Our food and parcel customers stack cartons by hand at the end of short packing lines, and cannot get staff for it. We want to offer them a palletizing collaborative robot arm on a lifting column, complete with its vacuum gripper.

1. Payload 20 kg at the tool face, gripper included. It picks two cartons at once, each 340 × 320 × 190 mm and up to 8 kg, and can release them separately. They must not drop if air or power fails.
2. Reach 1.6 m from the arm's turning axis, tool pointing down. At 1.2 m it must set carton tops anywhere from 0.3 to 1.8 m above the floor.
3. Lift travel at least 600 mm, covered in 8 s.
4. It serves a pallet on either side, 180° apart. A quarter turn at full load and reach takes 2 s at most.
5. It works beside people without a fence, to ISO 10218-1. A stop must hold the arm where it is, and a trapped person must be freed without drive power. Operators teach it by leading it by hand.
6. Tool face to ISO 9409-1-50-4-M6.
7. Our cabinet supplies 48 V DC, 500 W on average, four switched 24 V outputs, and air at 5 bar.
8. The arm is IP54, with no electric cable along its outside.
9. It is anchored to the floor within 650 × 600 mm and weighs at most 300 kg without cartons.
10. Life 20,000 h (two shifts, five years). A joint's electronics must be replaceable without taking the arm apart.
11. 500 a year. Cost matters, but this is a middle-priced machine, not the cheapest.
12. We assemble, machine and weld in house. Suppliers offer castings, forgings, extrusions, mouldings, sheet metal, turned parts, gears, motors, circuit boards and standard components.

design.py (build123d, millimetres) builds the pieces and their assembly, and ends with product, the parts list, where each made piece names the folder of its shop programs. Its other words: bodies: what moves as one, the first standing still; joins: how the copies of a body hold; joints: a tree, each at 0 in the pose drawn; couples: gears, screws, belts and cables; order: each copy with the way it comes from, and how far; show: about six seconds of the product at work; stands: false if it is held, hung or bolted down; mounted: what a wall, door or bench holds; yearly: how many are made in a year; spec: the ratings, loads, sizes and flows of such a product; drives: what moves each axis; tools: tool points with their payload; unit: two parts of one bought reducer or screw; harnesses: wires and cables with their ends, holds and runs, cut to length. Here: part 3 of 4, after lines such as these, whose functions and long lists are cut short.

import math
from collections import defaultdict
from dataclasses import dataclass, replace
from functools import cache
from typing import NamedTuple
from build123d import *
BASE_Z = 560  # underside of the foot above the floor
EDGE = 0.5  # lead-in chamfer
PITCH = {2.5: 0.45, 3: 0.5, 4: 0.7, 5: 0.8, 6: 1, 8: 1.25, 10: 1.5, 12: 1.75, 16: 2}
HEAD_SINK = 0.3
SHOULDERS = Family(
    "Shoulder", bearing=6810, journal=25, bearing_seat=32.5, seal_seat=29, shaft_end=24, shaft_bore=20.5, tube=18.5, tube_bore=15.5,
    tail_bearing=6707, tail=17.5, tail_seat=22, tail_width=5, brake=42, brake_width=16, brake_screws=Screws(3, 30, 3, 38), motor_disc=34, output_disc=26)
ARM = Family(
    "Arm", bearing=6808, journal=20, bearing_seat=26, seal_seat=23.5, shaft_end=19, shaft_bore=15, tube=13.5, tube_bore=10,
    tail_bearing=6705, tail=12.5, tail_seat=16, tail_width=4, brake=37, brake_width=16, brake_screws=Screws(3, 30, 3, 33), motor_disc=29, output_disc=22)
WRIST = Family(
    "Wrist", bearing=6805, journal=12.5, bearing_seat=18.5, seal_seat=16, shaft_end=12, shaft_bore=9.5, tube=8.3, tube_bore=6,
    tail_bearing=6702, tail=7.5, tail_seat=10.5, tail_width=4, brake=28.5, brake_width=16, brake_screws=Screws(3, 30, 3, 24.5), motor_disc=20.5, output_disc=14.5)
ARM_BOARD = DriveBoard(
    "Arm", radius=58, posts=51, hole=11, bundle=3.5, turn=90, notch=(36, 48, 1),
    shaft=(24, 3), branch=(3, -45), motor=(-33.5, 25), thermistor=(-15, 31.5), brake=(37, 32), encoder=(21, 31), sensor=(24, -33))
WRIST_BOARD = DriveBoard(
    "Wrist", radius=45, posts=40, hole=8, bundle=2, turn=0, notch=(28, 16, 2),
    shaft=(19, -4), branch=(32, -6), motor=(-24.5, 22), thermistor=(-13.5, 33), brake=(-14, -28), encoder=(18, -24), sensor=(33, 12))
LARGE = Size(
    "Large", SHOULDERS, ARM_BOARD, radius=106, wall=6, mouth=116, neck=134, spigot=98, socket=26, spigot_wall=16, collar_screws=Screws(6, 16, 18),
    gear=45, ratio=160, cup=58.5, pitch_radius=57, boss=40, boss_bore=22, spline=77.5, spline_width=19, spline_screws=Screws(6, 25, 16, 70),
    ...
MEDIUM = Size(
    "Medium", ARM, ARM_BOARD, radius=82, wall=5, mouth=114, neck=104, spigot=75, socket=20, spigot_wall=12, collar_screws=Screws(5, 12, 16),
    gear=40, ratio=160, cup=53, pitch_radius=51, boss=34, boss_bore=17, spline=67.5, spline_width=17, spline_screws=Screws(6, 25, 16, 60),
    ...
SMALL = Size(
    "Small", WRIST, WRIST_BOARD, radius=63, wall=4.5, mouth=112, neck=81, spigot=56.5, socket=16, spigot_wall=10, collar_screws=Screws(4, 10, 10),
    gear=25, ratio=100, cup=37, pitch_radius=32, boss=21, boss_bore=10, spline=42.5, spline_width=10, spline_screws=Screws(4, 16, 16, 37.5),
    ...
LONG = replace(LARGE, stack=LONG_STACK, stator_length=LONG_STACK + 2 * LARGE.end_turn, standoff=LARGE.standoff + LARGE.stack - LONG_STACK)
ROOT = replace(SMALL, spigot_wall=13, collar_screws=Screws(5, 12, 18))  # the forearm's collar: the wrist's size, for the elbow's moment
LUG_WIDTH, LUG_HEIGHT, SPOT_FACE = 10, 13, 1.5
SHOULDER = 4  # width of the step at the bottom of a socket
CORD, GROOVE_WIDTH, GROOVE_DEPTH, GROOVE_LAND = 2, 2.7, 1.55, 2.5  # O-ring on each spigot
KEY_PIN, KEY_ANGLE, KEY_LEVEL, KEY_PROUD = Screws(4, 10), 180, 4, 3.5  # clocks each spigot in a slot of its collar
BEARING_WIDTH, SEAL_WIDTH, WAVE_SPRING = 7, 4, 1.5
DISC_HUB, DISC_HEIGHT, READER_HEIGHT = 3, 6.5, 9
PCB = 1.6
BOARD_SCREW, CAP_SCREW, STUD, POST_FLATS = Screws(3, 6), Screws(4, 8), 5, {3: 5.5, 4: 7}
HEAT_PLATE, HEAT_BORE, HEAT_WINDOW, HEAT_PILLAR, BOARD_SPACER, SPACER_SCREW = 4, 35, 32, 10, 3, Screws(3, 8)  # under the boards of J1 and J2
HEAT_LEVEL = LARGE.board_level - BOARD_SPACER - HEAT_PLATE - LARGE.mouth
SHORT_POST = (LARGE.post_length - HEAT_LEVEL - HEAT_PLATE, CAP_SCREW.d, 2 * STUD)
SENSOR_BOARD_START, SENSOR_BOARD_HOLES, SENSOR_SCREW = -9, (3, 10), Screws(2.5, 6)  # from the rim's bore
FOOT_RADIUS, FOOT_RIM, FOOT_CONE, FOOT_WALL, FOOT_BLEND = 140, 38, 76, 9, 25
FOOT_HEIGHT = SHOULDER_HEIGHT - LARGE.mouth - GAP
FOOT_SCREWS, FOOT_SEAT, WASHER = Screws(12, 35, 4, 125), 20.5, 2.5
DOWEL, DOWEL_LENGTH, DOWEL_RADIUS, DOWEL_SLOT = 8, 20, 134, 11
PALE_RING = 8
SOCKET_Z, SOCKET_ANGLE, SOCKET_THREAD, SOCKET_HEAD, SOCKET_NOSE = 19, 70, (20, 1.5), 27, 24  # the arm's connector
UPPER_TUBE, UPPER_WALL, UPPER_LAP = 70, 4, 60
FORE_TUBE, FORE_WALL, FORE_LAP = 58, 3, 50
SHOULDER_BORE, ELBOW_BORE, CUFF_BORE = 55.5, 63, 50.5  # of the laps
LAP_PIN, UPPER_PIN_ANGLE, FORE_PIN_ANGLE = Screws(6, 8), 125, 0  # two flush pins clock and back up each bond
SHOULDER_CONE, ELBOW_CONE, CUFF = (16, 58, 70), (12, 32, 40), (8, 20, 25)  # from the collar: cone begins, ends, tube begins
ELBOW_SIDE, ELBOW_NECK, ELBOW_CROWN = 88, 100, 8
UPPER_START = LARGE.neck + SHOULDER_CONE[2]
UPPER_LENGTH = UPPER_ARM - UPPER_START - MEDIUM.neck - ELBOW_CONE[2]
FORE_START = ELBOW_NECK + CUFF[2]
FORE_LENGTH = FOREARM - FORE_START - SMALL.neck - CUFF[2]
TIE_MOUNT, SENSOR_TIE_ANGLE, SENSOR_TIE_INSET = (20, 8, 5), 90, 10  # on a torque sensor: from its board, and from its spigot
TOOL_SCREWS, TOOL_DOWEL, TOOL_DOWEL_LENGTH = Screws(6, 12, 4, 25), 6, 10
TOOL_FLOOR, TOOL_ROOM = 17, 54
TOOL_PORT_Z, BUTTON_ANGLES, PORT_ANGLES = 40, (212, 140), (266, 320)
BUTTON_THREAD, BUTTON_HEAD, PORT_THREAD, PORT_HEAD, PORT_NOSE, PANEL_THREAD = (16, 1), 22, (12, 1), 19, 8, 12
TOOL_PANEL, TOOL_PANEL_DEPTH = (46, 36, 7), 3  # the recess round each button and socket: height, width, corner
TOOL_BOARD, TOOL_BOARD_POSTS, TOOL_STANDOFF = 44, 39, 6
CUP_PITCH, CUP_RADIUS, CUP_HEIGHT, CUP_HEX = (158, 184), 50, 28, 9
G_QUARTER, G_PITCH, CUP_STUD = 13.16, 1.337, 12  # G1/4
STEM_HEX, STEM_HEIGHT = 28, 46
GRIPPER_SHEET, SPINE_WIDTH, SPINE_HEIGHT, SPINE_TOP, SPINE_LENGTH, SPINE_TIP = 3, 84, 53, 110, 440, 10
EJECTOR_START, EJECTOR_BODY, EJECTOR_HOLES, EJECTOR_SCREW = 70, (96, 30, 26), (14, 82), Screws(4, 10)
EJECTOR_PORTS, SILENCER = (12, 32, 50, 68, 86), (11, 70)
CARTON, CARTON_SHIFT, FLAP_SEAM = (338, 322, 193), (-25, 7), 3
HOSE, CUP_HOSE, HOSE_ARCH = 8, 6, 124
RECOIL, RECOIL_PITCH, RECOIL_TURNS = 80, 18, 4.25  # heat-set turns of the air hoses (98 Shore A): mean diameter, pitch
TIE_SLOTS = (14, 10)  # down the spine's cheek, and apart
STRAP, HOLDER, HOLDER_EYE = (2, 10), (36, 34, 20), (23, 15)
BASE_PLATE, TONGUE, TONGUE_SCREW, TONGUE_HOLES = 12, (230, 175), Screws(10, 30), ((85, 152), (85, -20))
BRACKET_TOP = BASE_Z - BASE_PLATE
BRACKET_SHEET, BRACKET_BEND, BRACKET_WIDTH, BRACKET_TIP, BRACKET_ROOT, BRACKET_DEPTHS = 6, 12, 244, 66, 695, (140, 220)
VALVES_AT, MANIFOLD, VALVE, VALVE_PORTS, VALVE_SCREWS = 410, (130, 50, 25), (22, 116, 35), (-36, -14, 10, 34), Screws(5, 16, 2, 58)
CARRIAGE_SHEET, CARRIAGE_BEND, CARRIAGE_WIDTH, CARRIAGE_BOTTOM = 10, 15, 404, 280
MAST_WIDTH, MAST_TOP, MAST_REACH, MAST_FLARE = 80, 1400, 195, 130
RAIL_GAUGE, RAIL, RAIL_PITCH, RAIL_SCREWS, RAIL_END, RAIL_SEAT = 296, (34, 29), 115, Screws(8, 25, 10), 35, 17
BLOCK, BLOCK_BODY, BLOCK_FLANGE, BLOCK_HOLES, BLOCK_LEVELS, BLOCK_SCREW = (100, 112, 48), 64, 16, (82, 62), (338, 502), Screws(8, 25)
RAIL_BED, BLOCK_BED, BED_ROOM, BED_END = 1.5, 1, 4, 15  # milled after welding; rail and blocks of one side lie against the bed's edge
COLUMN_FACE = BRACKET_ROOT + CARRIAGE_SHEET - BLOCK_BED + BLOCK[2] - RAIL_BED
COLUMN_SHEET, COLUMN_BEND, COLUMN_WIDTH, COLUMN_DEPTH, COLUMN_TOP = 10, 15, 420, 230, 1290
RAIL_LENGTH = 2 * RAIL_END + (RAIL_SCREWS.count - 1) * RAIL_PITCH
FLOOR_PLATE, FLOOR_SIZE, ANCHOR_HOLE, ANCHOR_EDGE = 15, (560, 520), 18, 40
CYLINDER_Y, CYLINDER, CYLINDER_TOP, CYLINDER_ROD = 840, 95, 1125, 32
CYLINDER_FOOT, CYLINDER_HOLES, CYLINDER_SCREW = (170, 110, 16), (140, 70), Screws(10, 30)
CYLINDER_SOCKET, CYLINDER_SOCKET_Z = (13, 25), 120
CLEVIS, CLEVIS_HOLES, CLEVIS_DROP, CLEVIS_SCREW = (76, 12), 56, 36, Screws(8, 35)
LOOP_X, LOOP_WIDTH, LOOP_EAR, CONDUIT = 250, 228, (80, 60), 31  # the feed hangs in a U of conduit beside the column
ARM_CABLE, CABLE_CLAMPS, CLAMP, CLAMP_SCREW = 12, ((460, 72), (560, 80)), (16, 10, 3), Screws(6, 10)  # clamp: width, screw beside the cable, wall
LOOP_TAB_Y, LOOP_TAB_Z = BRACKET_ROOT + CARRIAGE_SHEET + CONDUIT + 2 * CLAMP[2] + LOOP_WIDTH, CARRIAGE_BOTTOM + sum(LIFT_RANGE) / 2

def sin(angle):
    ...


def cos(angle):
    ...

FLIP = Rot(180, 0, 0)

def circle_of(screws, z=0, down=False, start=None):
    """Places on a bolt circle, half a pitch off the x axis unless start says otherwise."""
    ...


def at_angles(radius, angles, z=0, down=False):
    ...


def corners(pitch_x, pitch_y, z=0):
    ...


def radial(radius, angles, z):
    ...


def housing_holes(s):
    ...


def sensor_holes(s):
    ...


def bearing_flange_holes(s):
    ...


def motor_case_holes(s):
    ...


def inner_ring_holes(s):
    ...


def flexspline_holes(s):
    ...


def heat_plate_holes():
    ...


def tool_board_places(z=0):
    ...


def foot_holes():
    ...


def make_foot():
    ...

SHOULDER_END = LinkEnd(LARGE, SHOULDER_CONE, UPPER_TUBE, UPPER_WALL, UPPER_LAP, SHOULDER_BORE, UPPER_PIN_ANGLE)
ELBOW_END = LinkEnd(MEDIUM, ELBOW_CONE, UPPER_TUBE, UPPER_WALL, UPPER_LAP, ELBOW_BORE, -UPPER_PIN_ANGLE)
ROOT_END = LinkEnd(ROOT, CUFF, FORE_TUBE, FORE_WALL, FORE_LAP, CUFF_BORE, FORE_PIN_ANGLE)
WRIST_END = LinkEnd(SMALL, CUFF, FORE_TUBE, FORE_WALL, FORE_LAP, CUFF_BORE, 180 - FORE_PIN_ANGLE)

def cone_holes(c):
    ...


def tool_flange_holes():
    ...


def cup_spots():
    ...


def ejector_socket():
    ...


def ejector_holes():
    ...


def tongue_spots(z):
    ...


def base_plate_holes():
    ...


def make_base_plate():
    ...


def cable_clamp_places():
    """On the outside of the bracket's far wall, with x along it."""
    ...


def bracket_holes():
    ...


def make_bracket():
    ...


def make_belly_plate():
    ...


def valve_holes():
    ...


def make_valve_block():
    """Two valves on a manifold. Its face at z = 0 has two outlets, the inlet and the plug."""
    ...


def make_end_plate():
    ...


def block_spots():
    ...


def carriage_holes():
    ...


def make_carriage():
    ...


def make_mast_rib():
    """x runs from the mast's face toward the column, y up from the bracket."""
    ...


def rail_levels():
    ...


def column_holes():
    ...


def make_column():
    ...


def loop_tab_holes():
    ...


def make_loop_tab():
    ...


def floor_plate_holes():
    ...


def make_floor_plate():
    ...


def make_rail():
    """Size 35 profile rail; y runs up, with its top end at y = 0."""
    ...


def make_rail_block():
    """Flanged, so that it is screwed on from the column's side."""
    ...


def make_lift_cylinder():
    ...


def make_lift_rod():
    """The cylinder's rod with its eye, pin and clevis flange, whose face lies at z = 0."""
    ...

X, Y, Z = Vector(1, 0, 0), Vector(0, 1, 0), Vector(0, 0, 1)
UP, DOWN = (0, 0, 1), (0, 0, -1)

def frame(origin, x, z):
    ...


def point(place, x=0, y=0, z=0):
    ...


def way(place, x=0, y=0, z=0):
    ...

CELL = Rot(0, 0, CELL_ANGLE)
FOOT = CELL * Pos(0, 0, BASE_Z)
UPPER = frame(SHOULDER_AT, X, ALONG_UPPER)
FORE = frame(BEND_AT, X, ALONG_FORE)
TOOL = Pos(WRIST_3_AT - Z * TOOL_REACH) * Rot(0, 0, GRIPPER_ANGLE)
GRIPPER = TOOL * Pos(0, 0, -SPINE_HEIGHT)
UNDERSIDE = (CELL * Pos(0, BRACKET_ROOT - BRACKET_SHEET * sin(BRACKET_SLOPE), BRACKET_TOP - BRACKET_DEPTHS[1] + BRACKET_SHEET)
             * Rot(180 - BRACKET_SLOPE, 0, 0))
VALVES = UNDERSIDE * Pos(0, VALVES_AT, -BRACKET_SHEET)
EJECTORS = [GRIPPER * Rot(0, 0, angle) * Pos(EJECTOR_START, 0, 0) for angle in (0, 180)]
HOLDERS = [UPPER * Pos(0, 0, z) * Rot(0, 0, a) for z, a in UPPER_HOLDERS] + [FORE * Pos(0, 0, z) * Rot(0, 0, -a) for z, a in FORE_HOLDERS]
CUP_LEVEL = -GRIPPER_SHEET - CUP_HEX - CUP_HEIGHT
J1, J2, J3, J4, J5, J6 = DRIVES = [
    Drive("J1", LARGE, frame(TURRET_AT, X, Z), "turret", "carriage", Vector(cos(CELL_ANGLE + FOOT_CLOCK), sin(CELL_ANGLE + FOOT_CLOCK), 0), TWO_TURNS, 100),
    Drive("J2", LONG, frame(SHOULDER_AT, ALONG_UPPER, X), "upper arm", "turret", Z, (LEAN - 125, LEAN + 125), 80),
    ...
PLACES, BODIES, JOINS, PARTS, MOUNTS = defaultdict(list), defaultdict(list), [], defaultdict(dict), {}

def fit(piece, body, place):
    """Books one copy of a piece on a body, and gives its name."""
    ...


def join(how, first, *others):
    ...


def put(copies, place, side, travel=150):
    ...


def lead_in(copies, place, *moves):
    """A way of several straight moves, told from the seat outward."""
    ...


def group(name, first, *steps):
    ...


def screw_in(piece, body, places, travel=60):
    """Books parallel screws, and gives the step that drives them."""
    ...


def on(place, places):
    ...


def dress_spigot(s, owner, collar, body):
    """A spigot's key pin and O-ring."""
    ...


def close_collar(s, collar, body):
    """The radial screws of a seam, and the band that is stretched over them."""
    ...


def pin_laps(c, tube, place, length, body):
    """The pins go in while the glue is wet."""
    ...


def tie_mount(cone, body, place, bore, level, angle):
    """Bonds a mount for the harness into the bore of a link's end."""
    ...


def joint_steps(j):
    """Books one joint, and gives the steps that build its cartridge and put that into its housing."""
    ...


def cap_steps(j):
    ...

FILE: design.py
def lift_steps():
    toward_arm = CELL * Rot(90, 0, 0)  # x across the column, y up, z toward J1
    face, foot = toward_arm * Pos(0, 0, -COLUMN_FACE - RAIL_BED), CELL * Pos(0, CYLINDER_Y, 0)
    floor = fit("Floor plate", "column", foot)
    column = fit("Column", "column", face * Pos(0, 0, RAIL_BED) * Rot(0, 0, 90))
    tab = fit("Loop tab", "column", toward_arm * Pos(LOOP_X, LOOP_TAB_Z, -LOOP_TAB_Y - CARRIAGE_SHEET))
    rails = [fit("Rail", "column", face * Pos(side * RAIL_GAUGE / 2, COLUMN_TOP, 0)) for side in (1, -1)]
    rail_screws = [face * Pos(side * RAIL_GAUGE / 2, z, RAIL_SEAT) for side in (1, -1) for z in rail_levels()]
    cylinder = [fit("Lift cylinder", "column", foot * Pos(0, 0, FLOOR_PLATE)), fit("Lift rod", "carriage", foot * Pos(0, 0, MAST_TOP - CARRIAGE_SHEET))]
    blocks = [fit("Rail block", "carriage", face * Pos(x, z, 0)) for x, z in block_spots()]
    block_screws = [face * Pos(*spot) * p * FLIP for spot in block_spots() for p in corners(*BLOCK_HOLES, BLOCK[2] - BLOCK_FLANGE)]
    carriage = fit("Carriage", "carriage", foot * Pos(0, 0, MAST_TOP) * Rot(0, 0, 180))
    bracket = fit("Bracket", "carriage", CELL * Pos(0, 0, BRACKET_TOP) * Rot(0, 0, 90))
    clamps = [("Cable clamp", "carriage", on(PLACES["Bracket"][0], cable_clamp_places())),
              ("Conduit clamp", "carriage", [PLACES["Carriage"][0] * carriage_holes()[1].places[0] * Rot(0, 0, -90)]),
              ("Conduit clamp", "column", [PLACES["Loop tab"][0] * loop_tab_holes()[0].places[0] * Rot(0, 0, 90)])]
    belly = fit("Belly plate", "carriage", UNDERSIDE)
    end = fit("End plate", "carriage", toward_arm * Pos(0, BRACKET_TOP - BRACKET_SHEET, BRACKET_TIP - 2 * BRACKET_SHEET))
    rib = fit("Mast rib", "carriage", CELL * frame((-CARRIAGE_SHEET / 2, BRACKET_ROOT, BRACKET_TOP), Y, X))
    plate = fit("Base plate", "carriage", CELL * Pos(0, 0, BRACKET_TOP))
    dowels = [fit("Foot dowel", "carriage", p) for p in on(FOOT, at_angles(DOWEL_RADIUS, (90, 270), -DOWEL_LENGTH / 2))]
    join("weld", column, floor, tab)
    join("weld", bracket, carriage, end, rib, belly)
    join("weld", belly, carriage)
    join("weld", rib, carriage)
    join("press", plate, *dowels)
    return [
        {"put": [floor]}, put(column, CELL, UP), put(tab, CELL, (1, 0, 0)), put(rails, face, UP), screw_in("Rail screw", "column", rail_screws),
        put(cylinder, face, DOWN, 400), screw_in("Cylinder screw", "column", on(foot, corners(*CYLINDER_HOLES, FLOOR_PLATE + CYLINDER_FOOT[2]))),
        group("carriage", carriage, put(bracket, face, UP), put(belly, CELL, DOWN, 300), lead_in([end], CELL, (0, 40, 0), (0, 0, -200)), put(rib, face, UP),
              put(blocks, face, DOWN), screw_in("Block screw", "carriage", block_screws)),
        put("@carriage", CELL, UP, 1100),
        put(fit("Valve block", "carriage", VALVES), CELL, UP, 250),
        screw_in("Valve screw", "carriage", on(VALVES, circle_of(VALVE_SCREWS, BRACKET_SHEET, start=0))),
        screw_in("Clevis screw", "carriage", on(foot, corners(CLEVIS_HOLES, CLEVIS_HOLES, MAST_TOP))),
        lead_in([fit("Clevis nut", "carriage", foot * p * FLIP) for p in corners(CLEVIS_HOLES, CLEVIS_HOLES, MAST_TOP - CARRIAGE_SHEET - CLEVIS[1])], CELL, (0, 0, -60), (0, 250, 0)),
        *[screw_in(piece, body, [p * Pos(0, 0, z) for p in places]) for clamp, body, places in clamps for piece, z in ((clamp, 0), ("Clamp screw", CLAMP[2]))],
        put(plate, CELL, UP), screw_in("Base plate screw", "carriage", on(FOOT, tongue_spots(-HEAD_SINK))),
        screw_in("Base plate nut", "carriage", [CELL * p * FLIP for p in tongue_spots(BRACKET_TOP - BRACKET_SHEET)], 30), put(dowels, CELL, UP)]


def base_steps():
    """J1 goes onto the foot and is wired through its open sole, before the foot is bolted down."""
    seats = [FOOT * Rot(0, 0, angle) * Pos(FOOT_SCREWS.radius, 0, FOOT_SEAT) for angle in range(45, 360, 90)]
    return [
        *joint_steps(J1),
        group("base", fit("Foot", "carriage", FOOT), screw_in("Base socket", "carriage", on(FOOT, radial(FOOT_RADIUS - SPOT_FACE, [SOCKET_ANGLE], SOCKET_Z))),
              put(fit("Pale ring", "carriage", FOOT * Pos(0, 0, FOOT_HEIGHT - LARGE.band - PALE_RING)), CELL, UP),
              put("@J1", CELL, UP), *close_collar(LARGE, J1.collar, J1.out)),
        put("@base", CELL, UP),
        *[lead_in([fit(piece, "carriage", seat * Pos(0, 0, z))], seat, (0, 0, 40), (150, 0, 0)) for seat in seats for piece, z in (("Foot washer", 0), ("Foot bolt", WASHER))]]


def upper_arm_steps():
    cone = fit("Shoulder cone", "upper arm", J2.neck * Pos(0, 0, -LARGE.socket))
    tube = fit("Upper arm tube", "upper arm", UPPER * Pos(0, 0, UPPER_START))
    top = fit("Elbow cone", "upper arm", J3.neck * Pos(0, 0, -MEDIUM.socket))
    holders = [fit("Upper arm hose holder", "upper arm", p) for p in HOLDERS[:2]]
    join("glue", tube, cone, top)
    join("clamp", tube, *holders)
    return [
        group("upper arm", cone, tie_mount(cone, "upper arm", J2.neck, SHOULDER_BORE, SHOULDER_CONE[2] + 30, 180),
              put(tube, UPPER, UP), put(holders, UPPER, UP, 500), put(top, UPPER, UP), pin_laps(SHOULDER_END, tube, PLACES["Upper arm tube"][0], UPPER_LENGTH, "upper arm"),
              tie_mount(top, "upper arm", J3.neck, ELBOW_BORE, ELBOW_CONE[2], 180),
              *dress_spigot(LARGE, cone, J2.neck, "upper arm"), *dress_spigot(MEDIUM, top, J3.neck, "upper arm")),
        put("@upper arm", UPPER, UP), *close_collar(LARGE, J2.neck, "upper arm")]


def forearm_steps():
    """J3's sensor is plugged and its harness tied through the bend's open neck, before the forearm goes on."""
    root = FORE * Pos(0, 0, ELBOW_NECK)
    bend, tube = fit("Elbow bend", "forearm", FORE), fit("Forearm tube", "forearm", FORE * Pos(0, 0, FORE_START))
    cuffs = [fit(piece, "forearm", collar * Pos(0, 0, -SMALL.socket)) for piece, collar in (("Root cuff", root), ("Forearm cuff", J4.neck))]
    holders = [fit("Forearm hose holder", "forearm", p) for p in HOLDERS[2:]]
    join("glue", tube, *cuffs)
    join("clamp", tube, *holders)
    return [group("elbow bend", bend, tie_mount(bend, "forearm", root * FLIP, ROOT.spigot - SHOULDER, ROOT.socket + TIE_MOUNT[0] / 2 + 1, 180)),
            put("@elbow bend", J3.mouth, DOWN), *close_collar(MEDIUM, J3.collar, "forearm"),
            group("forearm", tube, put(holders, FORE, UP, 520), put(cuffs[0], FORE, DOWN), put(cuffs[1], FORE, UP),
                  pin_laps(ROOT_END, tube, PLACES["Forearm tube"][0], FORE_LENGTH, "forearm"), tie_mount(cuffs[1], "forearm", J4.neck, CUFF_BORE, CUFF[2] + 15, 0),
                  *dress_spigot(ROOT, cuffs[0], root, "forearm"), *dress_spigot(SMALL, cuffs[1], J4.neck, "forearm")),
            put("@forearm", FORE, UP), *close_collar(ROOT, root, "forearm")]

def tool_steps():
    ports = [screw_in(piece, "tool", [p]) for piece, angles in (("Teach button", BUTTON_ANGLES), ("Tool socket", PORT_ANGLES))
             for p in on(TOOL, radial(SMALL.radius - TOOL_PANEL_DEPTH, angles, TOOL_PORT_Z))]
    level = TOOL_FLOOR + TOOL_STANDOFF
    return [group("tool flange", fit("Tool flange", "tool", TOOL), screw_in("Tool board standoff", "tool", on(TOOL, tool_board_places(TOOL_FLOOR)), 90),
                  put(fit("Tool board", "tool", TOOL * Pos(0, 0, level)), TOOL, UP), screw_in("Board screw", "tool", on(TOOL, tool_board_places(level + PCB)), 90), *ports),
            put("@tool flange", TOOL, DOWN), *close_collar(SMALL, J6.collar, "tool")]


def gripper_steps():
    plate, spine = fit("Gripper plate", "tool", GRIPPER * Pos(0, 0, -GRIPPER_SHEET)), fit("Gripper spine", "tool", TOOL)
    dowel = fit("Tool dowel", "tool", TOOL * Pos(TOOL_SCREWS.radius, 0, -GRIPPER_SHEET))
    join("weld", spine, plate)
    join("press", dowel, "Tool flange-1")
    cups = [[fit("Suction cup", "tool", GRIPPER * Pos(x, y, CUP_LEVEL)), fit("Cup nipple", "tool", GRIPPER * Pos(x, y, CUP_LEVEL + CUP_HEIGHT))] for x, y in cup_spots()]
    cartons = [fit("Carton", "tool", GRIPPER * Pos(CARTON_SHIFT) * Pos(side * CARTON[0] / 2, 0, CUP_LEVEL)) for side in (1, -1)]
    return [group("gripper", plate, put(spine, TOOL, UP), *[put(fit("Ejector", "tool", p), p, UP) for p in EJECTORS],
                  screw_in("Ejector screw", "tool", [p * Pos(x, 0, -GRIPPER_SHEET) * FLIP for p in EJECTORS for x in EJECTOR_HOLES]),
                  *[put(cup, TOOL, DOWN) for cup in cups], screw_in("Cup stem", "tool", [GRIPPER * Pos(x, y, 0) for x, y in cup_spots()])),
            put(dowel, TOOL, DOWN), put("@gripper", TOOL, DOWN), screw_in("Tool screw", "tool", on(TOOL, circle_of(TOOL_SCREWS, -GRIPPER_SHEET, down=True)), 80),
            put(cartons, TOOL, DOWN)]


def all_steps():
    steps = [*lift_steps(), *base_steps(), *joint_steps(J2), put("@J2", J2.mouth, UP), *close_collar(LARGE, J2.collar, J2.out)]
    steps += [*upper_arm_steps(), *joint_steps(J3), put("@J3", UPPER, UP), *close_collar(MEDIUM, J3.neck, "upper arm"), *forearm_steps()]
    for j in (J4, J5, J6):
        steps += [*joint_steps(j), put(f"@{j.name}", j.neck, DOWN), *close_collar(SMALL, j.neck, j.case)]
    steps += tool_steps()
    for j in DRIVES:
        steps += cap_steps(j)
    return steps + gripper_steps()


ORDER = all_steps()


# ================================================================ Wiring
BUS_PINS = ["+48V", "GND", "SAFE_A", "CANH", "+48V", "GND", "SAFE_B", "CANL"]
WRIST_FEED_PINS = ["+48V_WRIST" if net == "+48V" else net for net in BUS_PINS]
MOTOR_PINS, THERMISTOR_PINS = ["U", "V", "W"] * 2, ["NTC", "GND"]
BRAKE_PINS = ["BRAKE_FEED", "BRAKE"]
ENCODER_PINS = ["+3V3", "GND", "CLOCK", "DATA", "MOTOR_RING", "OUTPUT_RING"]
SENSOR_PINS = ["+5V", "GND", "CANH", "CANL"]
GAUGE_PINS = ["+3V3", "GND", "BRIDGE_P", "BRIDGE_N"]
WRIST_FEED_PLUG, FOOT_SENSOR_PLUG = (38, 3), (21, -13)  # on the arm's drive board, for J3 and for J1
SENSOR_BOARD_PLUG, GAUGE_PLUG, TOOL_PLUGS = (0, -21), (-4, 0), 22


def port_pins(k):
    first = 3 * k + 1
    return [f"IN{first}", *[f"OUT{first + n}" for n in range(3)], f"+24V_{k + 1}", f"IN{first + 2}", f"IN{first + 1}", "GND"]


def button_pins(k):
    return [f"BUTTON{k + 1}", "GND", "RED", "GREEN"]


COLOURS = {"+48V": "red", "+24V_1": "red", "+24V_2": "red", "+5V": "orange", "+3V3": "orange", "GND": "black", "CANH": "yellow", "CANL": "green",
           "SAFE_A": "pink", "SAFE_B": "violet", "U": "brown", "V": "grey", "W": "blue", "BRAKE": "violet"}
FINE, SIGNAL, GAUGE_WIRE = "AWG28 PTFE", "AWG24 PTFE flex", "AWG32 PTFE"
CAN_PAIR = {ARM_BOARD: ("AWG26", 1.8), WRIST_BOARD: ("AWG30", 1.2)}  # cores, and the pair's diameter
POWER = {ARM_BOARD: ("AWG16 silicone", 8), WRIST_BOARD: ("AWG20 PTFE flex", 5)}  # two wires a pole, and the amps in each
PHASES = {LARGE: ("AWG12 PTFE", 13.6), LONG: ("AWG12 PTFE", 16.5), MEDIUM: ("AWG14 PTFE", 10), SMALL: ("AWG20 PTFE", 4.2)}  # two wires a phase, at rated torque
PLUG_TOP = {ARM_BOARD: 23, WRIST_BOARD: 19}
MOTOR_PLUG_TOP = {ARM_BOARD: 29, WRIST_BOARD: 19}
LEAD_LENGTHS = {LARGE: (160, 125, 105, 125), LONG: (135, 100, 80, 100), MEDIUM: (110, 80, 55, 75), SMALL: (105, 70, 55, 80)}  # motor, brake, encoder, thermistor
GAUGE_LEADS = {LARGE: 30, LONG: 30, MEDIUM: 30, SMALL: 25}


def plug(board, ref, **more):
    return {"board": board, "ref": ref, **more}


def end(copy, by, place, **more):
    """An end at that place, whose wires leave along its z."""
    return {"on": copy, "by": by, "at": point(place), "out": way(place, z=1), "row": way(place, y=1), **more}


def open_end(body, place, out):
    return {"by": "open", "body": body, "at": point(place), "out": way(place, *out)}


def hold(copy, place):
    return {"by": copy, "at": point(place), "along": way(place, z=1)}


def tie(copy, place):
    return {"tie": copy, "at": point(place), "along": way(place, x=1)}


def mount_tie(owner, board=ARM_BOARD):
    mount, seat = MOUNTS[owner]
    return tie(mount, seat * Pos(0, 0, -TIE_MOUNT[2] - board.bundle - EDGE))


def covered(cover, *via):
    return {"via": list(via), "cover": cover}


def wires(pins, start, finish, power=None, load=0.2, skip=0, fine=FINE):
    """Pin to pin, but for the CAN pair. power: size and amps of the doubled wires; without it all are fine wires. skip: pins already taken at the finish."""
    rows = []
    for k, net in enumerate(pins, 1):
        size, amps = (fine, load) if power is None else power if pins.count(net) > 1 else (SIGNAL, load)
        rows += [[net, f"{start}.{k}", f"{finish}.{k + skip}", f"{size} {COLOURS.get(net.split('>')[-1], 'white')}", amps]] * ("CAN" not in net)
    return rows


def can_pair(board, start, finish, pins, far_pins=None):
    size, d = CAN_PAIR[board]
    cores = [[net, str(pins.index(net) + 1), str((far_pins or pins).index(net) + 1), COLOURS[net], 0.05] for net in ("CANH", "CANL")]
    return {"kind": f"{size} twisted pair, 120 ohm, torsion grade", "d": d, "from": start, "to": finish, "cores": cores}


def harness(name, after, ends, runs, holds=None, **carried):
    return {"name": name, "after": after, "ends": ends, "holds": holds or {}, "runs": runs, **carried}


def over(j, socket, x=0, y=0, z=0):
    """A point beside a socket of a joint's drive board; x runs toward the branch."""
    return point(j.board * Pos(socket) * Rot(0, 0, -j.size.board.turn), x, y, z)


def joint_leads(j):
    """In the arm's joints all leads rise at the back, through the board's notch."""
    s, f, b, parts = j.size, j.size.family, j.size.board, PARTS[j.name]
    top, lengths, (radius, angle, _) = MOTOR_PLUG_TOP[b], LEAD_LENGTHS[s], s.leads
    fine, rise = 360 - angle, max(radius + 3, b.notch[0] + 10)

    def at(r, a, z):
        return point(j.deck * at_angles(r, [a], z)[0])

    def halfway(start, socket, z):
        return [(p + q) / 2 for p, q in zip(at(*start, z), over(j, socket, z=z))]

    ends = {"motor": end(parts["stator"], "lead", j.mouth * at_angles(radius, [angle], s.stator_level + s.stator_length)[0], pitch=0),
            "brake": end(parts["brake"], "lead", j.mouth * radial(f.brake, [fine - 5], s.back_level + 5)[0]),
            "encoder": end(parts["encoder reader"], "lead", j.mouth * radial(f.brake, [fine + 4], s.disc_level + READER_HEIGHT - PCB / 2)[0]),
            "J3": plug(parts["board"], "J3", fitted_in_place=True), "J4": plug(parts["board"], "J4"), "J5": plug(parts["board"], "J5"), "J7": plug(parts["board"], "J7")}
    runs = [["motor", lengths[0], at(radius, angle, 8 - s.standoff), at(radius + 3, angle - 2, -4), at(radius + 3, angle - 2, top), halfway((radius + 3, angle), b.motor, top + 12), "J3"],
            covered("twisted", "motor", lengths[3], at(radius, angle, 8 - s.standoff), at(radius + 4, angle, 8), halfway((radius + 3, angle), b.thermistor, 16), "J7"),
            covered("twisted", "brake", lengths[1], at(rise + 3, fine - 2, 15 - s.standoff), at(rise, fine - 2, 10), halfway((rise, fine), b.brake, 20), "J4"),
            covered("twisted", "encoder", lengths[2], at(rise, fine + 5, 0), at(rise, fine + 6, 10), halfway((rise, fine), b.encoder, 20), "J5")]
    return harness(f"{j.name} leads", f"@{j.name} board", ends, runs,
                   wires=[*wires(MOTOR_PINS, "J3", "motor", PHASES[s]), *wires(THERMISTOR_PINS, "J7", "motor", skip=len(MOTOR_PINS)),
                          *wires(BRAKE_PINS, "J4", "brake"), *wires(ENCODER_PINS, "J5", "encoder")])


def gauge_lead(j):
    """The bridge's four leads, from the foil on the sensor's hub to the amplifier's socket."""
    parts, start = PARTS[j.name], j.size.hub + EDGE - j.size.rim
    ends = {"foil": end(parts["strain gauges"], "lead", j.sensor_board * Pos(start, 0, 0), pitch=1), "amplifier": plug(parts["sensor board"], "J2")}
    return harness(f"{j.name} gauge lead", parts["sensor board"], ends, [["foil", GAUGE_LEADS[j.size], point(j.sensor_board, (start + GAUGE_PLUG[0]) / 2, 0, 12), "amplifier"]],
                   wires=wires(GAUGE_PINS, "amplifier", "foil", load=0.01, fine=GAUGE_WIRE))


def service_loop(j):
    """From the shaft's mouth half a turn round, flat in front of the sensor, to the tie: it doubles the length that shares the joint's twist."""
    r = j.size.spigot - SENSOR_TIE_INSET
    return [point(j.sensor * Rot(0, 0, SENSOR_TIE_ANGLE + angle), r * out, 0, -r * off) for angle, out, off in ((150, 0.25, 0.3), (135, 0.7, 0.28), (95, 0.9, 0.24), (50, 0.98, 0.2))]


def output_tie(j):
    return {"tie": mount_tie(PARTS[j.name]["torque sensor"], j.size.board)}


def bus(j, after, far, through, runs, holds=None):
    """The bus from a joint's board through its hollow shaft, and the lead of its torque sensor, to the ends on the output's link.
    through: the free length from the grommet, and the way on from the shaft's mouth. J3 feeds the wrist, from its fused socket."""
    s, b, parts = j.size, j.size.board, PARTS[j.name]
    ref, socket, power, length = ("J8", WRIST_FEED_PLUG, POWER[WRIST_BOARD], 75) if j is J3 else ("J1", b.shaft, POWER[b], 60 if b is ARM_BOARD else 55)
    nets = [f"{here}>{there}" if j is J3 and here != there else there for here, there in zip(WRIST_FEED_PINS, BUS_PINS)]
    ends = {"shaft": plug(parts["board"], ref, fitted_in_place=True), "sensor": plug(parts["sensor board"], "J1", fitted_in_place=j is J1), **far}
    runs = [["shaft", length, point(j.board, socket[0] / 2, socket[1] / 2, PLUG_TOP[b] + 11), point(j.board, z=PLUG_TOP[b] - 5), "grommet"],
            ["grommet", through[0], point(j.mouth, z=s.stator_level), point(j.sensor), *through[1:]], *runs]
    return harness(f"{j.name} bus", after, ends, runs, {"grommet": hold(parts["grommet"], j.board * Pos(0, 0, PCB + 0.7)), **(holds or {})},
                   wires=[*wires(nets, "shaft", "far", power, 1), *wires(SENSOR_PINS, "sensor", "port")],
                   cables=[can_pair(b, "shaft", "far", BUS_PINS), can_pair(b, "sensor", "far", SENSOR_PINS, BUS_PINS) if j is J1 else can_pair(b, "sensor", "port", SENSOR_PINS)])


def onto_board(j, **more):
    """The ends on a joint's board for what comes in by its branch."""
    return {"far": plug(PARTS[j.name]["board"], "J2", **more), "port": plug(PARTS[j.name]["board"], "J6", **more)}


def arch(j):
    """Over the board's edge and down into its branch socket."""
    b = j.size.board
    return [over(j, b.branch, PLUG_TOP[b] + 3, 2, PLUG_TOP[b] - 4), over(j, b.branch, PLUG_TOP[b] / 2 + 1, 1, PLUG_TOP[b] + 11)]


def neighbour_bus(j, host, after, free, fixed, lead, plugged=None):
    """free: length and way from the grommet to the tie; fixed: from there to the host's board."""
    return bus(j, after, onto_board(host, after=plugged or after), [*free, "tie"],
               [["tie", *fixed, "far"], covered("twisted", "sensor", lead, over(host, host.size.board.sensor, 8, 0, 24), "port")], output_tie(j))


def shoulder_bus():
    return neighbour_bus(J2, J1, "@J2", [365, point(J1.housing, 78), point(J1.housing, 66, -25, 2), point(J1.housing, 85, -68, -25)],
                         [165, point(J1.housing, 85, -62, 50), over(J1, ARM_BOARD.branch, 10, -12, 34)], 105)


def wrist_bus(j, host):
    return neighbour_bus(j, host, f"@{j.name}", [290, *service_loop(j)], [80, over(host, WRIST_BOARD.branch, 8, -10, 32)], 65, f"@{host.name}")


def base_bus():
    """J1's sensor sits in the foot: its 5 V come down the shaft from J1's board, and its CAN pair joins the bus at the socket."""
    socket = PLACES["Base socket"][0]
    far = {"far": end("Base socket-1", "solder", socket * Pos(0, 0, -PANEL_THREAD) * FLIP, pitch=2.4), "port": plug(PARTS["J1"]["board"], "J9")}
    return bus(J1, "@J1", far, [490, *service_loop(J1), "tie"],
               [["tie", 140, point(J1.sensor, 40, 55, -45), "fork"], ["fork", 54, "far"], covered("twisted", "sensor", 130, point(FOOT, 30, 25, 50), "fork"),
                covered("twisted", "port", 55, over(J1, FOOT_SENSOR_PLUG, -5, -10, 26), "grommet")],
               {**output_tie(J1), "fork": {"at": point(socket, z=-65), "along": way(socket, z=1)}})


def upper_arm_bus():
    runs = [covered("ties", "shoulder", 330, arch(J2)[1], point(J2.housing, 82, -45, 70), point(J2.housing, 112, -74, 25), point(J2.housing, 165, -25, -40), "low"),
            covered("braid", "low", 485, "high"), covered("ties", "high", 185, point(J3.housing, 90, 0, -30), *arch(J3), "elbow")]
    ends = {"shoulder": onto_board(J2, after="@upper arm")["far"], "elbow": onto_board(J3, after="@J3")["far"]}
    return harness("Upper arm bus", MOUNTS["Elbow cone-1"][0], ends, runs, {"low": mount_tie("Shoulder cone-1"), "high": mount_tie("Elbow cone-1")},
                   wires=wires(BUS_PINS, "shoulder", "elbow", POWER[ARM_BOARD], 1), cables=[can_pair(ARM_BOARD, "shoulder", "elbow", BUS_PINS)])


def forearm_bus():
    runs = [covered("braid", "root", 560, "tip"), ["tip", 105, arch(J4)[1], "far"],
            covered("twisted", "sensor", 145, point(FORE, 0, 10, 35), "root"), covered("twisted", "tip", 110, over(J4, WRIST_BOARD.sensor, 10, 0, 28), "port")]
    return bus(J3, "@elbow bend", onto_board(J4, after="@J4"), [325, point(FORE, 10, 0, 5), point(FORE, -35, 0, 40), "root"], runs,
               {"root": mount_tie("Elbow bend-1"), "tip": {**mount_tie("Forearm cuff-1"), "after": "@forearm"}})


def tool_bus():
    return bus(J6, "@J6", {"far": plug("Tool board-1", "J1"), "port": plug("Tool board-1", "J2")}, [290, *service_loop(J6), "tie"],
               [["tie", 110, point(TOOL, 28, 30, 58), point(TOOL, 20, 4, 54), point(TOOL, 2, 10, 56), "far"],
                covered("twisted", "sensor", 85, point(TOOL, 40, -8, 50), point(TOOL, 22, -12, 48), "port")], output_tie(J6))


def tool_lead(piece, k, ref, pins):
    back = PLACES[piece][k] * Pos(0, 0, -PANEL_THREAD) * FLIP
    ends = {"board": plug("Tool board-1", ref, fitted_in_place=True, keyed="numbered sleeves"), "unit": end(f"{piece}-{k + 1}", "lead", back)}
    return harness(f"{piece} lead {k + 1}", "Tool socket-2", ends, [["unit", 40, point(back, -4, 0, 21), "board"]], wires=wires(pins, "board", "unit", load=1 if piece == "Tool socket" else 0.2))


def lift_cable():
    socket = PLACES["Lift cylinder"][0] * radial(CYLINDER / 2 + CYLINDER_SOCKET[1], [90], CYLINDER_SOCKET_Z)[0]
    ends = {"motor": end("Lift cylinder-1", "M23 8", socket), "cabinet": open_end("column", CELL * Pos(0, CYLINDER_Y + 460, 20), (0, -1, 0))}
    return harness("Lift cable", "Lift cylinder-1", ends, [["motor", 350, "cabinet"]],
                   cables=[{"kind": "screened hybrid servo cable", "d": 11, "from": "motor", "to": "cabinet", "amps": 12}])


def hose(start, finish, d, form=""):
    return {"kind": f"blue PU hose {d}x{d - 2}{form}", "d": d, "from": start, "to": finish}


def port(k, number):
    return EJECTORS[k] * Pos(EJECTOR_PORTS[number], 0, EJECTOR_BODY[2] + 6)


def vacuum_hoses(k):
    """Four arches from one ejector to the cups over one carton."""
    ends, runs = {}, []
    for n, ((x, y), length) in enumerate(zip(cup_spots()[3::-1], (225, 225, 255, 245)), 1):
        stem = EJECTORS[k] * Pos(x - EJECTOR_START, y, STEM_HEIGHT)
        ends |= {f"port{n}": end(f"Ejector-{k + 1}", "fitting", port(k, n)), f"cup{n}": end(f"Cup stem-{4 + n if k else 5 - n}", "fitting", stem)}
        runs.append([f"port{n}", length, point(EJECTORS[k], (EJECTOR_PORTS[n] + x - EJECTOR_START) / 2, 0.6 * y, HOSE_ARCH), f"cup{n}"])
    return harness(f"Vacuum hoses {k + 1}", "@gripper", ends, runs, cables=[hose(f"port{n}", f"cup{n}", CUP_HOSE) for n in range(1, 5)])


def valve_end(x, by="fitting", **more):
    return end("Valve block-1", by, VALVES * Pos(x, 0, 2 * BRACKET_SHEET) * Rot(0, 0, -90), **more)


def clamp_hold(piece, k, cable):
    return hold(f"{piece}-{k + 1}", PLACES[piece][k] * Pos(0, -cable / 2 - CLAMP[1], cable / 2 + CLAMP[2]) * Rot(0, 90, 0))


def lift_feed():
    """The arm's cable, air and the coils' cable come from the cabinet to the column's tab, and cross the lift's stroke in a U of conduit."""
    near, far = BRACKET_ROOT + CARRIAGE_SHEET + CONDUIT / 2 + CLAMP[2], LOOP_TAB_Y - CONDUIT / 2 - CLAMP[2]
    low, high = CARRIAGE_BOTTOM + LOOP_EAR[1] / 2, LOOP_TAB_Z + LOOP_EAR[1] / 2
    ends = {"arm": end("Base socket-1", "M23 8", PLACES["Base socket"][0] * Pos(0, 0, SOCKET_NOSE)),
            "inlet": valve_end(VALVE_PORTS[2]), "coils": valve_end(VALVE_PORTS[3], "M12 5"),
            "cabinet": open_end("column", CELL * Pos(LOOP_X, CYLINDER_Y + 460, 20), (0, -1, 0))}
    holds = {"ear": clamp_hold("Conduit clamp", 0, CONDUIT), "tab": clamp_hold("Conduit clamp", 1, CONDUIT),
             "clamp1": clamp_hold("Cable clamp", 0, ARM_CABLE), "clamp2": clamp_hold("Cable clamp", 1, ARM_CABLE)}
    loop = [point(CELL, *p) for p in ((70, 330, 235), (190, 450, 260), (LOOP_X - 10, near - 150, low + 40), (LOOP_X, near - 65, low + 105))]
    bend = [point(CELL, LOOP_X, y, low - drop) for y, drop in ((near, 70), ((near + far) / 2, 70 + LOOP_WIDTH / 2), (far, 70))]
    runs = [["arm", 320, point(CELL, 150, 330, BASE_Z - 20), "clamp1", 101, "clamp2", 285, point(CELL, LOOP_X - 45, near - 50, low + 130), "ear"],
            ["inlet", 775, *loop, "ear"], ["coils", 730, *loop, "ear"], covered("conduit 23", "ear", 830, *bend, "tab"),
            covered("ties", "tab", 1040, *[point(CELL, LOOP_X, far + y, z) for y, z in ((80, high + 105), (165, high), (190, 140))], "cabinet")]
    return harness("Lift feed", "@gripper", ends, runs, holds,
                   cables=[{"kind": "4x2.5 + 2x2x0.34 screened chain cable", "d": ARM_CABLE, "from": "arm", "to": "cabinet", "amps": 16},
                           hose("inlet", "cabinet", HOSE), {"kind": "5x0.34 robot cable", "d": 5.2, "from": "coils", "to": "cabinet", "amps": 0.2}])


def gripper_lead():
    """From the second tool socket to both ejectors: 24 V, the release valve, and the vacuum switch's answer."""
    pins, names = port_pins(1), ("ejector1", "ejector2")
    ends = {"tool": end("Tool socket-2", "M8 8", PLACES["Tool socket"][1] * Pos(0, 0, PORT_NOSE)),
            **{name: end(f"Ejector-{k + 1}", "M8 4", EJECTORS[k] * ejector_socket(), keyed="numbered sleeves") for k, name in enumerate(names)}}
    holds = {"cheek": tie("Gripper spine-1", TOOL * Pos(0, -SPINE_WIDTH / 2 - 4, -2 * GRIPPER_SHEET - TIE_SLOTS[0]))}
    inward = [point(GRIPPER, -36, -46, 27), point(GRIPPER, -42, -26, 21)]
    runs = [["tool", 180, point(TOOL, 95, -92, 10), point(TOOL, 55, -60, -18), "cheek"],
            ["cheek", 150, *inward, point(GRIPPER, -5, -18, 20), "ejector1"], ["cheek", 170, *inward, point(GRIPPER, -5, -26, 14), point(GRIPPER, 4, -10, 13), "ejector2"]]
    cables = [{"kind": "4x0.14 sensor cable", "d": 3.2, "from": "tool", "to": name,
               "cores": [[net, str(pins.index(net) + 1), str(n), colour, 0.1]
                         for n, (net, colour) in enumerate(zip(("+24V_2", f"OUT{4 + k}", "GND", f"IN{4 + k}"), ("brown", "white", "blue", "black")), 1)]}
              for k, name in enumerate(names)]
    return harness("Gripper lead", "Tool screw-4", ends, runs, holds, cables=cables)


def air_hoses():
    """From the valves in a loop under the bracket, up through it and along the arm, and straight on to the gripper. What the wrist's travel needs is stored
    in a heat-set recoil behind the tool, which draws the hoses in again and keeps them above the cups."""
    eyes = [p * Pos(tube + HOLDER_EYE[0], 0, 0) for p, tube in zip(HOLDERS, (UPPER_TUBE, UPPER_TUBE, FORE_TUBE, FORE_TUBE))]
    names = [f"{link} hose holder-{n}" for link in ("Upper arm", "Forearm") for n in (1, 2)]
    holds = {**{f"eye{n}": hold(*pair) for n, pair in enumerate(zip(names, eyes), 1)}, "spine": tie("Gripper spine-1", TOOL * Pos(0, SPINE_WIDTH / 2 + HOSE, -2 * GRIPPER_SHEET - TIE_SLOTS[0]))}
    ends = {"valves": valve_end(sum(VALVE_PORTS[:2]) / 2, pitch=VALVE_PORTS[1] - VALVE_PORTS[0]),
            **{f"ejector{k + 1}": end(f"Ejector-{k + 1}", "fitting", port(k, 0)) for k in (0, 1)}}

    axis = TOOL * frame((8, 95 + RECOIL_PITCH * RECOIL_TURNS, 24), Z, -Y)
    recoil = [point(axis, RECOIL / 2 * cos(a), -RECOIL / 2 * sin(a), RECOIL_PITCH * a / 360) for a in range(0, round(360 * RECOIL_TURNS) + 1, 45)]

    def by(place, *points):
        return [point(place, *p) for p in points]

    runs = [covered("ties", "valves", 2000, *by(FOOT, (-28, 275, -370), (-35, 380, -460), (-45, 480, -380), (-50, 490, -250),
                                                (-60, 445, -25), (12, 330, 22), (130, 230, 35)),
                    *by(UPPER, (-20, 220, -170), (50, 150, 60)), "eye1"),
            covered("ties", "eye1", 398, *by(UPPER, (-15, 95, 430)), "eye2"),
            covered("ties", "eye2", 530, *by(FORE, (70, -140, 25), (-5, -85, -45), (-65, -48, -5), (-75, -36, 70)), "eye3"),
            covered("ties", "eye3", 470, "eye4"),
            ["eye4", round(440 + math.pi * RECOIL * RECOIL_TURNS, -1), *by(TOOL, (-195, 295, 165), (-145, 225, 110), (-60, 182, 74)), *recoil, point(TOOL, 34, 66, -12), "spine"],
            ["spine", 300, *by(TOOL, (-55, 75, 0), (-25, 95, 45), (45, 75, 55), (80, 25, 40)), "ejector1"],
            ["spine", 245, *by(TOOL, (-85, 68, 0), (-95, 48, 50), (-84, 8, 35)), "ejector2"]]
    return harness("Air hoses", "@gripper", ends, runs, holds, cables=[hose("valves", f"ejector{k}", HOSE, ", with a heat-set recoil") for k in (1, 2)])


# Rails: 48 V, 16 A without end and 45 A for seconds, from the cabinet by "Lift feed" and the base socket, and from board to board over the bus.
#   The cabinet has the 16 A slow breaker, the resistor that precharges the boards' 2.4 mF and, on the arm's side of its contactors, the clamp for braking energy. No mains reaches the robot.
#   J3's board feeds the wrist through a 10 A fuse. Each board makes 5 V (torque sensor) and 3.3 V (controller, encoders) behind a 0.5 A fuse;
#   the tool board also 24 V, with a resettable fuse for each socket (1.1 A) and one for the outputs (0.5 A).
# Each joint: motor on J3 (three half bridges), brake on J4 (0.5 A fuse), both encoders on J5, thermistor on J7, by its "leads".
#   The motors give 0.15 N m an amp (J2: 0.19, wrist: 0.13) and make 42 V (wrist: 41) at top speed.
#   At the joint's rated torque J1 draws 27 A, J2 33, J3 20 and each wrist joint 8.4; the boards allow no more without end, and J1 and J2 47 and 45 A for seconds.
#   Its torque sensor has its own board, on 5 V and CAN by its "bus"; the bridge comes to its J2 by the "gauge lead".
#   Each bus is held on both sides of its joint: by the board's grommet, and by a tie on the output. Teach buttons and tool sockets: tool board, each by its "lead".
# Stop: the cabinet's safety relay opens the contactors and two lines of their own, 48 V fused at 2 A, which no motor can feed back.
#   SAFE_A is the only supply of the gate drivers, and holds a second switch in each brake's return. SAFE_B is the only supply of the brakes,
#   and the drivers' enable. So either line alone takes the torque off and sets all six brakes, without firmware; each board reads both back.
# Movement without drive power (ISO 10218-1): the cabinet's hold-to-run backdrive key feeds both stop lines from its battery, while the contactors stay open.
#   The drive boards then run on SAFE_B, by diodes that leave the motor bus dead. Each lifts its brake while its link is pushed by hand, and sets it again over 30 deg/s.
# Lift: 48 V 12 A from a servo drive in the cabinet, stopped by the same relay; motor, brake and encoder by "Lift cable".
# Gripper: 24 V from four outputs of the cabinet and air at 5 bar, by "Lift feed". An open valve drives one carton's ejector, whose
#   non-return valve keeps the vacuum if air or power fails. Its switch reports the grip, and its release valve lets go, by "Gripper lead".
HARNESSES = [
    *[lead(j) for j in DRIVES for lead in (joint_leads, gauge_lead)], base_bus(), shoulder_bus(), upper_arm_bus(), forearm_bus(),
    wrist_bus(J4, J5), wrist_bus(J5, J6), tool_bus(), lift_cable(),
    *[tool_lead("Tool socket", k, f"J{3 + k}", port_pins(k)) for k in (0, 1)], *[tool_lead("Teach button", k, f"J{5 + k}", button_pins(k)) for k in (0, 1)],
    vacuum_hoses(0), vacuum_hoses(1), air_hoses(), lift_feed(), gripper_lead()]


# ================================================================ List of pieces
BLACK, CAST, BAR, STAINLESS = "#1d1d20 paint", "aluminium A356", "aluminium 6061-T6", "stainless steel 304"
SHAFT_STEEL, STRONG_BAR = "alloy steel 42CrMo4", "aluminium 7075-T6"
# Castings are aged to T6 before they are cut, 42CrMo4 comes tempered, and the foam is closed-cell EPDM
# Grams of gear, roller ring and motor; the motor's rating; N m at the joint: the gear's rated torque, and the peak that the drive allows it.
# J2 is rated within its gear's limits for mean torque (819) and for repeated peaks (1147).
RATINGS = {LARGE: (2600, 3100, 1430, "4.1 Nm 1150 W", 523, 900), MEDIUM: (1900, 1000, 915, "3 Nm 840 W", 382, 700), SMALL: (480, 580, 320, "1.1 Nm 340 W", 87, 204)}
RATINGS[LONG] = (*RATINGS[LARGE][:2], 2600, "7.9 Nm 1750 W", 800, 1100)
GEAR_SHARES = {"flexspline": 0.2, "circular spline": 0.44, "wave generator": 0.36}


def thread(d, start, end, male=False, pitch=0):
    return {"male": male, "d": d, "pitch": pitch or PITCH[d], "from": [0, 0, start], "to": [0, 0, end]}


def threads_of(rows):
    return [{"male": False, "d": row.tap, "pitch": row.pitch, "from": point(p), "to": point(p, z=-row.tap_depth)} for row in rows if row.tap for p in row.places]


def made(name, material, finish, rows=(), **more):
    entry = {"folder": name.lower().replace(" ", "_"), "material": material, "finish": finish, **more}
    return {name: {**entry, "threads": threads_of(rows)} if threads_of(rows) else entry}


def bought(name, what, material, finish, grams, **more):
    return {name: {"bought": what, "material": material, "finish": finish, "grams": round(grams, 1), **more}}


def standard(name, norm, screw=None, **more):
    return {name: {"bought": f"{norm} M{screw.d:g}x{screw.length:g}" if screw else norm, **more}}


def dowel_pin(name, pin, **more):
    return standard(name, f"ISO2338 {pin.d}x{pin.length}", **more)


def o_ring(name, bore):
    return standard(name, f"ORING {2 * (bore - GROOVE_DEPTH):.0f}x{CORD}")


def standoff(name, length, d=BOARD_SCREW.d, stud=STUD):
    return bought(name, f"hex spacer M{d} x {length:g}, male-female", "steel", "zinc steel", 0.0068 * POST_FLATS[d] ** 2 * length, threads=spacer_threads(length, d, stud))


def spacer_threads(length, d, stud=STUD):
    return [thread(d, 0, -stud, male=True), thread(d, length, length - min(7, length - 0.5))]


def motor_pieces(s, n):
    """The motor, and the pieces that are as long as it needs."""
    grams, rating = RATINGS[s][2:4]
    motor = f"frameless servo motor {2 * s.stator:g} x {s.stack:g}, 48 V {rating}"
    return [made(f"{n} cable tube", BAR, "aluminium"), made(f"{n} motor case", BAR, "aluminium", motor_case_holes(s)), made(f"{n} rotor shaft", SHAFT_STEEL, "steel"),
            bought(f"{n} stator", motor, "steel", "copper", 0.8 * grams), bought(f"{n} magnet rotor", motor, "steel", "nickel", 0.2 * grams)]


def size_pieces(s):
    n, (gear_grams, ring_grams) = s.name, RATINGS[s][:2]
    gear = f"strain wave reducer, cup-type component set, size {s.gear}, {s.ratio}:1"
    ring = f"sealed crossed roller bearing {2 * s.ring_bore:g} x {2 * s.gear_radius:g} x {s.ring_width:g}, with mounting holes and spigot"
    return [
        made(f"{n} housing", CAST, BLACK, housing_holes(s)), made(f"{n} cap", "PC-ABS", "#1d1d20 plastic"),
        made(f"{n} cap gasket", "foam", "#4a4a4e rubber"), made(f"{n} seam foam", "foam", "black rubber"), made(f"{n} seam band", "rubber NBR", "#2e2e31 rubber"),
        made(f"{n} slide ring", "acetal (POM)", "black plastic"), made(f"{n} torque sensor", STRONG_BAR, "aluminium", sensor_holes(s)),
        made(f"{n} output flange", STRONG_BAR, "aluminium"), made(f"{n} bearing flange", STRONG_BAR, "aluminium", bearing_flange_holes(s)), *motor_pieces(s, n),
        *[bought(f"{n} {kind}", gear, "steel", "steel", gear_grams * share, **({"threads": threads_of(flexspline_holes(s))} if kind == "flexspline" else {}))
          for kind, share in GEAR_SHARES.items()],
        bought(f"{n} output bearing inner", ring, "steel", "steel", 0.45 * ring_grams, threads=threads_of(inner_ring_holes(s))),
        bought(f"{n} output bearing outer", ring, "steel", "steel", 0.55 * ring_grams),
        bought(f"{n} strain gauges", f"foil strain gauge bridge 350 ohm, ring {2 * s.hub:g}, with four leads", "polyimide", "#c8862c plastic", 1),
        o_ring(f"{n} O-ring", s.spigot), o_ring(f"{n} flange O-ring", s.rim), standard(f"{n} collar screw", "ISO10642", s.collar_screws),
        standard(f"{n} gear screw", "ISO4762", s.gear_screws), standard(f"{n} output screw", "ISO4762", s.output_screws), standard(f"{n} hub screw", "ISO4762", s.hub_screws),
        *([standoff("Large cap post", *SHORT_POST)] if s is LARGE else [standoff(f"{n} board standoff", s.standoff), standoff(f"{n} cap post", s.post_length, CAP_SCREW.d)]),
        dowel_pin(f"{n} hub dowel", s.dowels)]


def family_pieces(f, brake_torque, brake_grams, bearing_grams, tail_grams):
    n, shaft = f.name, 2 * f.journal
    brake = f"spring-applied brake {2 * f.brake:g} x {f.brake_width:g}, {brake_torque} Nm, 48 V 8 W"
    encoder = f"dual absolute magnetic encoder kit, 20 bit, ring {2 * f.motor_disc:g}"
    bearing = f"ball bearing {f.bearing}-2Z, {shaft:g} x {2 * f.bearing_seat:g} x {BEARING_WIDTH}"
    tail = f"ball bearing {f.tail_bearing}-2RS, {2 * f.tail:g} x {2 * f.tail_seat:g} x {f.tail_width}"
    return [
        bought(f"{n} bearing inner", bearing, "steel", "steel", 0.35 * bearing_grams), bought(f"{n} bearing outer", bearing, "steel", "steel", 0.65 * bearing_grams),
        bought(f"{n} wave spring", f"wave spring washer for a {2 * f.bearing_seat:g} bore, free height 3", "spring steel", "blackened steel", 2),
        bought(f"{n} shaft seal", f"shaft seal G{shaft:g}x{2 * f.seal_seat:g}x{SEAL_WIDTH}", "rubber NBR", "green rubber", 3),
        bought(f"{n} tube bearing inner", tail, "steel", "steel", 0.35 * tail_grams), bought(f"{n} tube bearing outer", tail, "steel", "steel", 0.65 * tail_grams),
        bought(f"{n} brake", brake, "steel", "blackened steel", 0.85 * brake_grams), bought(f"{n} brake disc", brake, "steel", "steel", 0.15 * brake_grams),
        bought(f"{n} encoder reader", f"reader of a {encoder}", "FR4", "#1a3f8c plastic", 14),
        bought(f"{n} motor code disc", f"motor ring of a {encoder}", "steel", "dark grey steel", f.motor_disc),
        bought(f"{n} output code disc", f"output ring of a {encoder}", "steel", "dark grey steel", f.output_disc / 2)]


def board_pieces(s):
    b = s.board
    return [made(f"{b.name} drive board", "FR4", "green"),
            bought(f"{b.name} grommet", f"split strain relief grommet {2 * b.hole:g} x {2 * b.bundle:g}", "rubber", "black rubber", 2),
            standard(f"{b.name} case screw", "ISO4762", s.case_screws), standard(f"{b.name} spline screw", "ISO4762", s.spline_screws)]


BRIGHT = {"finish": "zinc steel"}
GUIDE = "profile rail guide, size 35, drilled to order"
LIFT_DRIVE = "electric cylinder 95 x 700 with ball screw and braked servo motor, 48 V 600 W, 6 kN, with push-in hand drive, 5 mm a turn, for a 1/2 inch ratchet"
CUP = "flat suction cup 100, G1/4"
PIECES = [
    *size_pieces(LARGE), *motor_pieces(LONG, "Long"), *size_pieces(MEDIUM), *size_pieces(SMALL),
    *family_pieces(SHOULDERS, 8, 430, 52, 15), *family_pieces(ARM, 5, 340, 33, 7), *family_pieces(WRIST, 1.5, 210, 22, 4), *board_pieces(MEDIUM), *board_pieces(SMALL),
    made("Sensor board", "FR4", "green"), made("Tool board", "FR4", "green"),
    made("Foot", CAST, BLACK, foot_holes()), made("Pale ring", BAR, "aluminium"),
    made("Shoulder cone", CAST, BLACK, cone_holes(SHOULDER_END)), made("Upper arm tube", BAR, BLACK), made("Elbow cone", CAST, BLACK, cone_holes(ELBOW_END)),
    made("Elbow bend", CAST, BLACK), made("Root cuff", BAR, BLACK, cone_holes(ROOT_END)), made("Forearm cuff", BAR, BLACK, cone_holes(WRIST_END)),
    made("Forearm tube", BAR, BLACK), made("Tool flange", BAR, "aluminium", tool_flange_holes()), made("Heat plate", BAR, "aluminium", heat_plate_holes()),
    made("Gripper plate", STAINLESS, "stainless steel"), made("Gripper spine", STAINLESS, "stainless steel"),

    made("Floor plate", STAINLESS, "stainless steel", floor_plate_holes()), made("Column", STAINLESS, "stainless steel", column_holes()),
    made("Carriage", STAINLESS, "stainless steel", carriage_holes()), made("Mast rib", STAINLESS, "stainless steel"),
    made("Bracket", STAINLESS, "stainless steel", bracket_holes()), made("Loop tab", STAINLESS, "stainless steel", loop_tab_holes()),
    made("Belly plate", STAINLESS, "stainless steel"), made("End plate", STAINLESS, "stainless steel"), made("Base plate", STAINLESS, "stainless steel", base_plate_holes()),
    bought("Rail", GUIDE, "steel", "steel", 6.3 * RAIL_LENGTH), bought("Rail block", GUIDE, "steel", "steel", 1560),
    bought("Lift cylinder", LIFT_DRIVE, "aluminium", "aluminium", 16000), bought("Lift rod", LIFT_DRIVE, "steel", "chrome", 4000),
    bought("Base socket", "M23 power panel socket, 4 pins of 28 A and 4 signal pins, IP67, M20x1.5", "brass", "nickel", 90, threads=[thread(SOCKET_THREAD[0], 0, -PANEL_THREAD, True, SOCKET_THREAD[1])]),
    bought("Teach button", "metal push button M16x1 with red and green status ring, 24 V 0.1 A, IP65", "stainless steel", "chrome", 14, threads=[thread(BUTTON_THREAD[0], 0, -PANEL_THREAD, True, BUTTON_THREAD[1])]),
    bought("Tool socket", "M8 panel socket, 8 pins of 1.5 A, IP67, M12x1", "brass", "dark grey steel", 10, threads=[thread(PORT_THREAD[0], 0, -PANEL_THREAD, True, PORT_THREAD[1])]),
    bought("Heat pillar", f"round spacer {HEAT_PILLAR} x {HEAT_LEVEL:g}, M4 male-female", "aluminium", "aluminium", 11, threads=spacer_threads(HEAT_LEVEL, CAP_SCREW.d)),
    bought("Gap pad", "self-adhesive insulating thermal gap pad, 5 W/mK", "silicone", "grey rubber", 10), bought("Board spacer", f"spacer 3.2 x 6 x {BOARD_SPACER}", "brass", "nickel", 0.5),
    bought("Cable clamp", f"cable clamp for {ARM_CABLE} mm cable", "PA6", "black plastic", 4), bought("Conduit clamp", f"clamp for {CONDUIT} mm conduit", "PA6", "black plastic", 9),
    bought("Suction cup", CUP, "TPU", "#2f9a74 plastic", 60),
    bought("Cup nipple", CUP, "aluminium", "aluminium", 14, threads=[thread(G_QUARTER, CUP_HEX + CUP_STUD, CUP_HEX, True, G_PITCH)]),
    bought("Cup stem", "push-in stem G1/4 female with flow valve, for 6 mm hose", "brass", "nickel", 60, threads=[thread(G_QUARTER, 0, CUP_STUD, False, G_PITCH)]),
    bought("Ejector", "compact vacuum ejector 100 l/min at 5 bar, with non-return valve, vacuum switch, release valve 24 V 1 W, silencer and four ports",
           "aluminium", "aluminium", 250, threads=threads_of(ejector_holes())),
    bought("Valve block", "manifold with two bistable 3/2 solenoid valves, 24 V 2 W, 8 mm push-in, M12 plug", "aluminium", "aluminium", 720, threads=threads_of(valve_holes())),
    bought("Upper arm hose holder", "hose clip with strap for a 140 tube", "PA6", "black plastic", 45),
    bought("Forearm hose holder", "hose clip with strap for a 116 tube", "PA6", "black plastic", 42),
    bought("Tie mount", "adhesive cable tie mount 20 x 8", "PA6", "white plastic", 0.7),
    bought("Carton", "filled carton", "card", "#d6d4d0 paint", 5000, prop=True),
    standoff("Tool board standoff", TOOL_STANDOFF),
    standard("Board screw", "ISO4762", BOARD_SCREW), standard("Cap screw", "ISO4762", CAP_SCREW), standard("Brake screw", "ISO10642", ARM.brake_screws),
    standard("Sensor board screw", "ISO4762", SENSOR_SCREW), standard("Spacer screw", "ISO4762", SPACER_SCREW), standard("Root collar screw", "ISO10642", ROOT.collar_screws),
    standard("Tool screw", "ISO4762", TOOL_SCREWS), standard("Ejector screw", "ISO4762", EJECTOR_SCREW), standard("Foot bolt", "ISO4762", FOOT_SCREWS, **BRIGHT),
    standard("Rail screw", "ISO4762", RAIL_SCREWS, **BRIGHT), standard("Block screw", "ISO4762", BLOCK_SCREW), standard("Clevis screw", "ISO4762", CLEVIS_SCREW, **BRIGHT),
    standard("Cylinder screw", "ISO4762", CYLINDER_SCREW), standard("Base plate screw", "ISO10642", TONGUE_SCREW), standard("Clamp screw", "ISO4762", CLAMP_SCREW),
    standard("Base plate nut", "ISO7040 M10"), standard("Clevis nut", "ISO4032 M8", **BRIGHT), standard("Foot washer", "ISO7089 M12", **BRIGHT),
    standard("Foot dowel", f"ISO2338 {DOWEL}x{DOWEL_LENGTH}"), standard("Tool dowel", f"ISO2338 {TOOL_DOWEL}x{TOOL_DOWEL_LENGTH}"),
    standard("Valve screw", "ISO4762", VALVE_SCREWS), dowel_pin("Key pin", KEY_PIN), dowel_pin("Lap pin", LAP_PIN, finish=BLACK)]


def copies(name, piece):
    return [place * piece for place in PLACES[name]]


if __name__ == "__main__":
    assembly = Compound(children=[
        *copies("Floor plate", make_floor_plate()),  # Floor plate
        *copies("Column", make_column()),  # Column
        *copies("Loop tab", make_loop_tab()),  # Loop tab
        *copies("Rail", make_rail()),  # Rail
        *copies("Rail block", make_rail_block()),  # Rail block
        *copies("Lift cylinder", make_lift_cylinder()),  # Lift cylinder
        *copies("Lift rod", make_lift_rod()),  # Lift rod
        *copies("Carriage", make_carriage()),  # Carriage
        *copies("Mast rib", make_mast_rib()),  # Mast rib
        *copies("Bracket", make_bracket()),  # Bracket
        *copies("Belly plate", make_belly_plate()),  # Belly plate
        *copies("Valve block", make_valve_block()),  # Valve block
        *copies("End plate", make_end_plate()),  # End plate
        *copies("Base plate", make_base_plate()),  # Base plate
        *copies("Foot", make_foot()),  # Foot
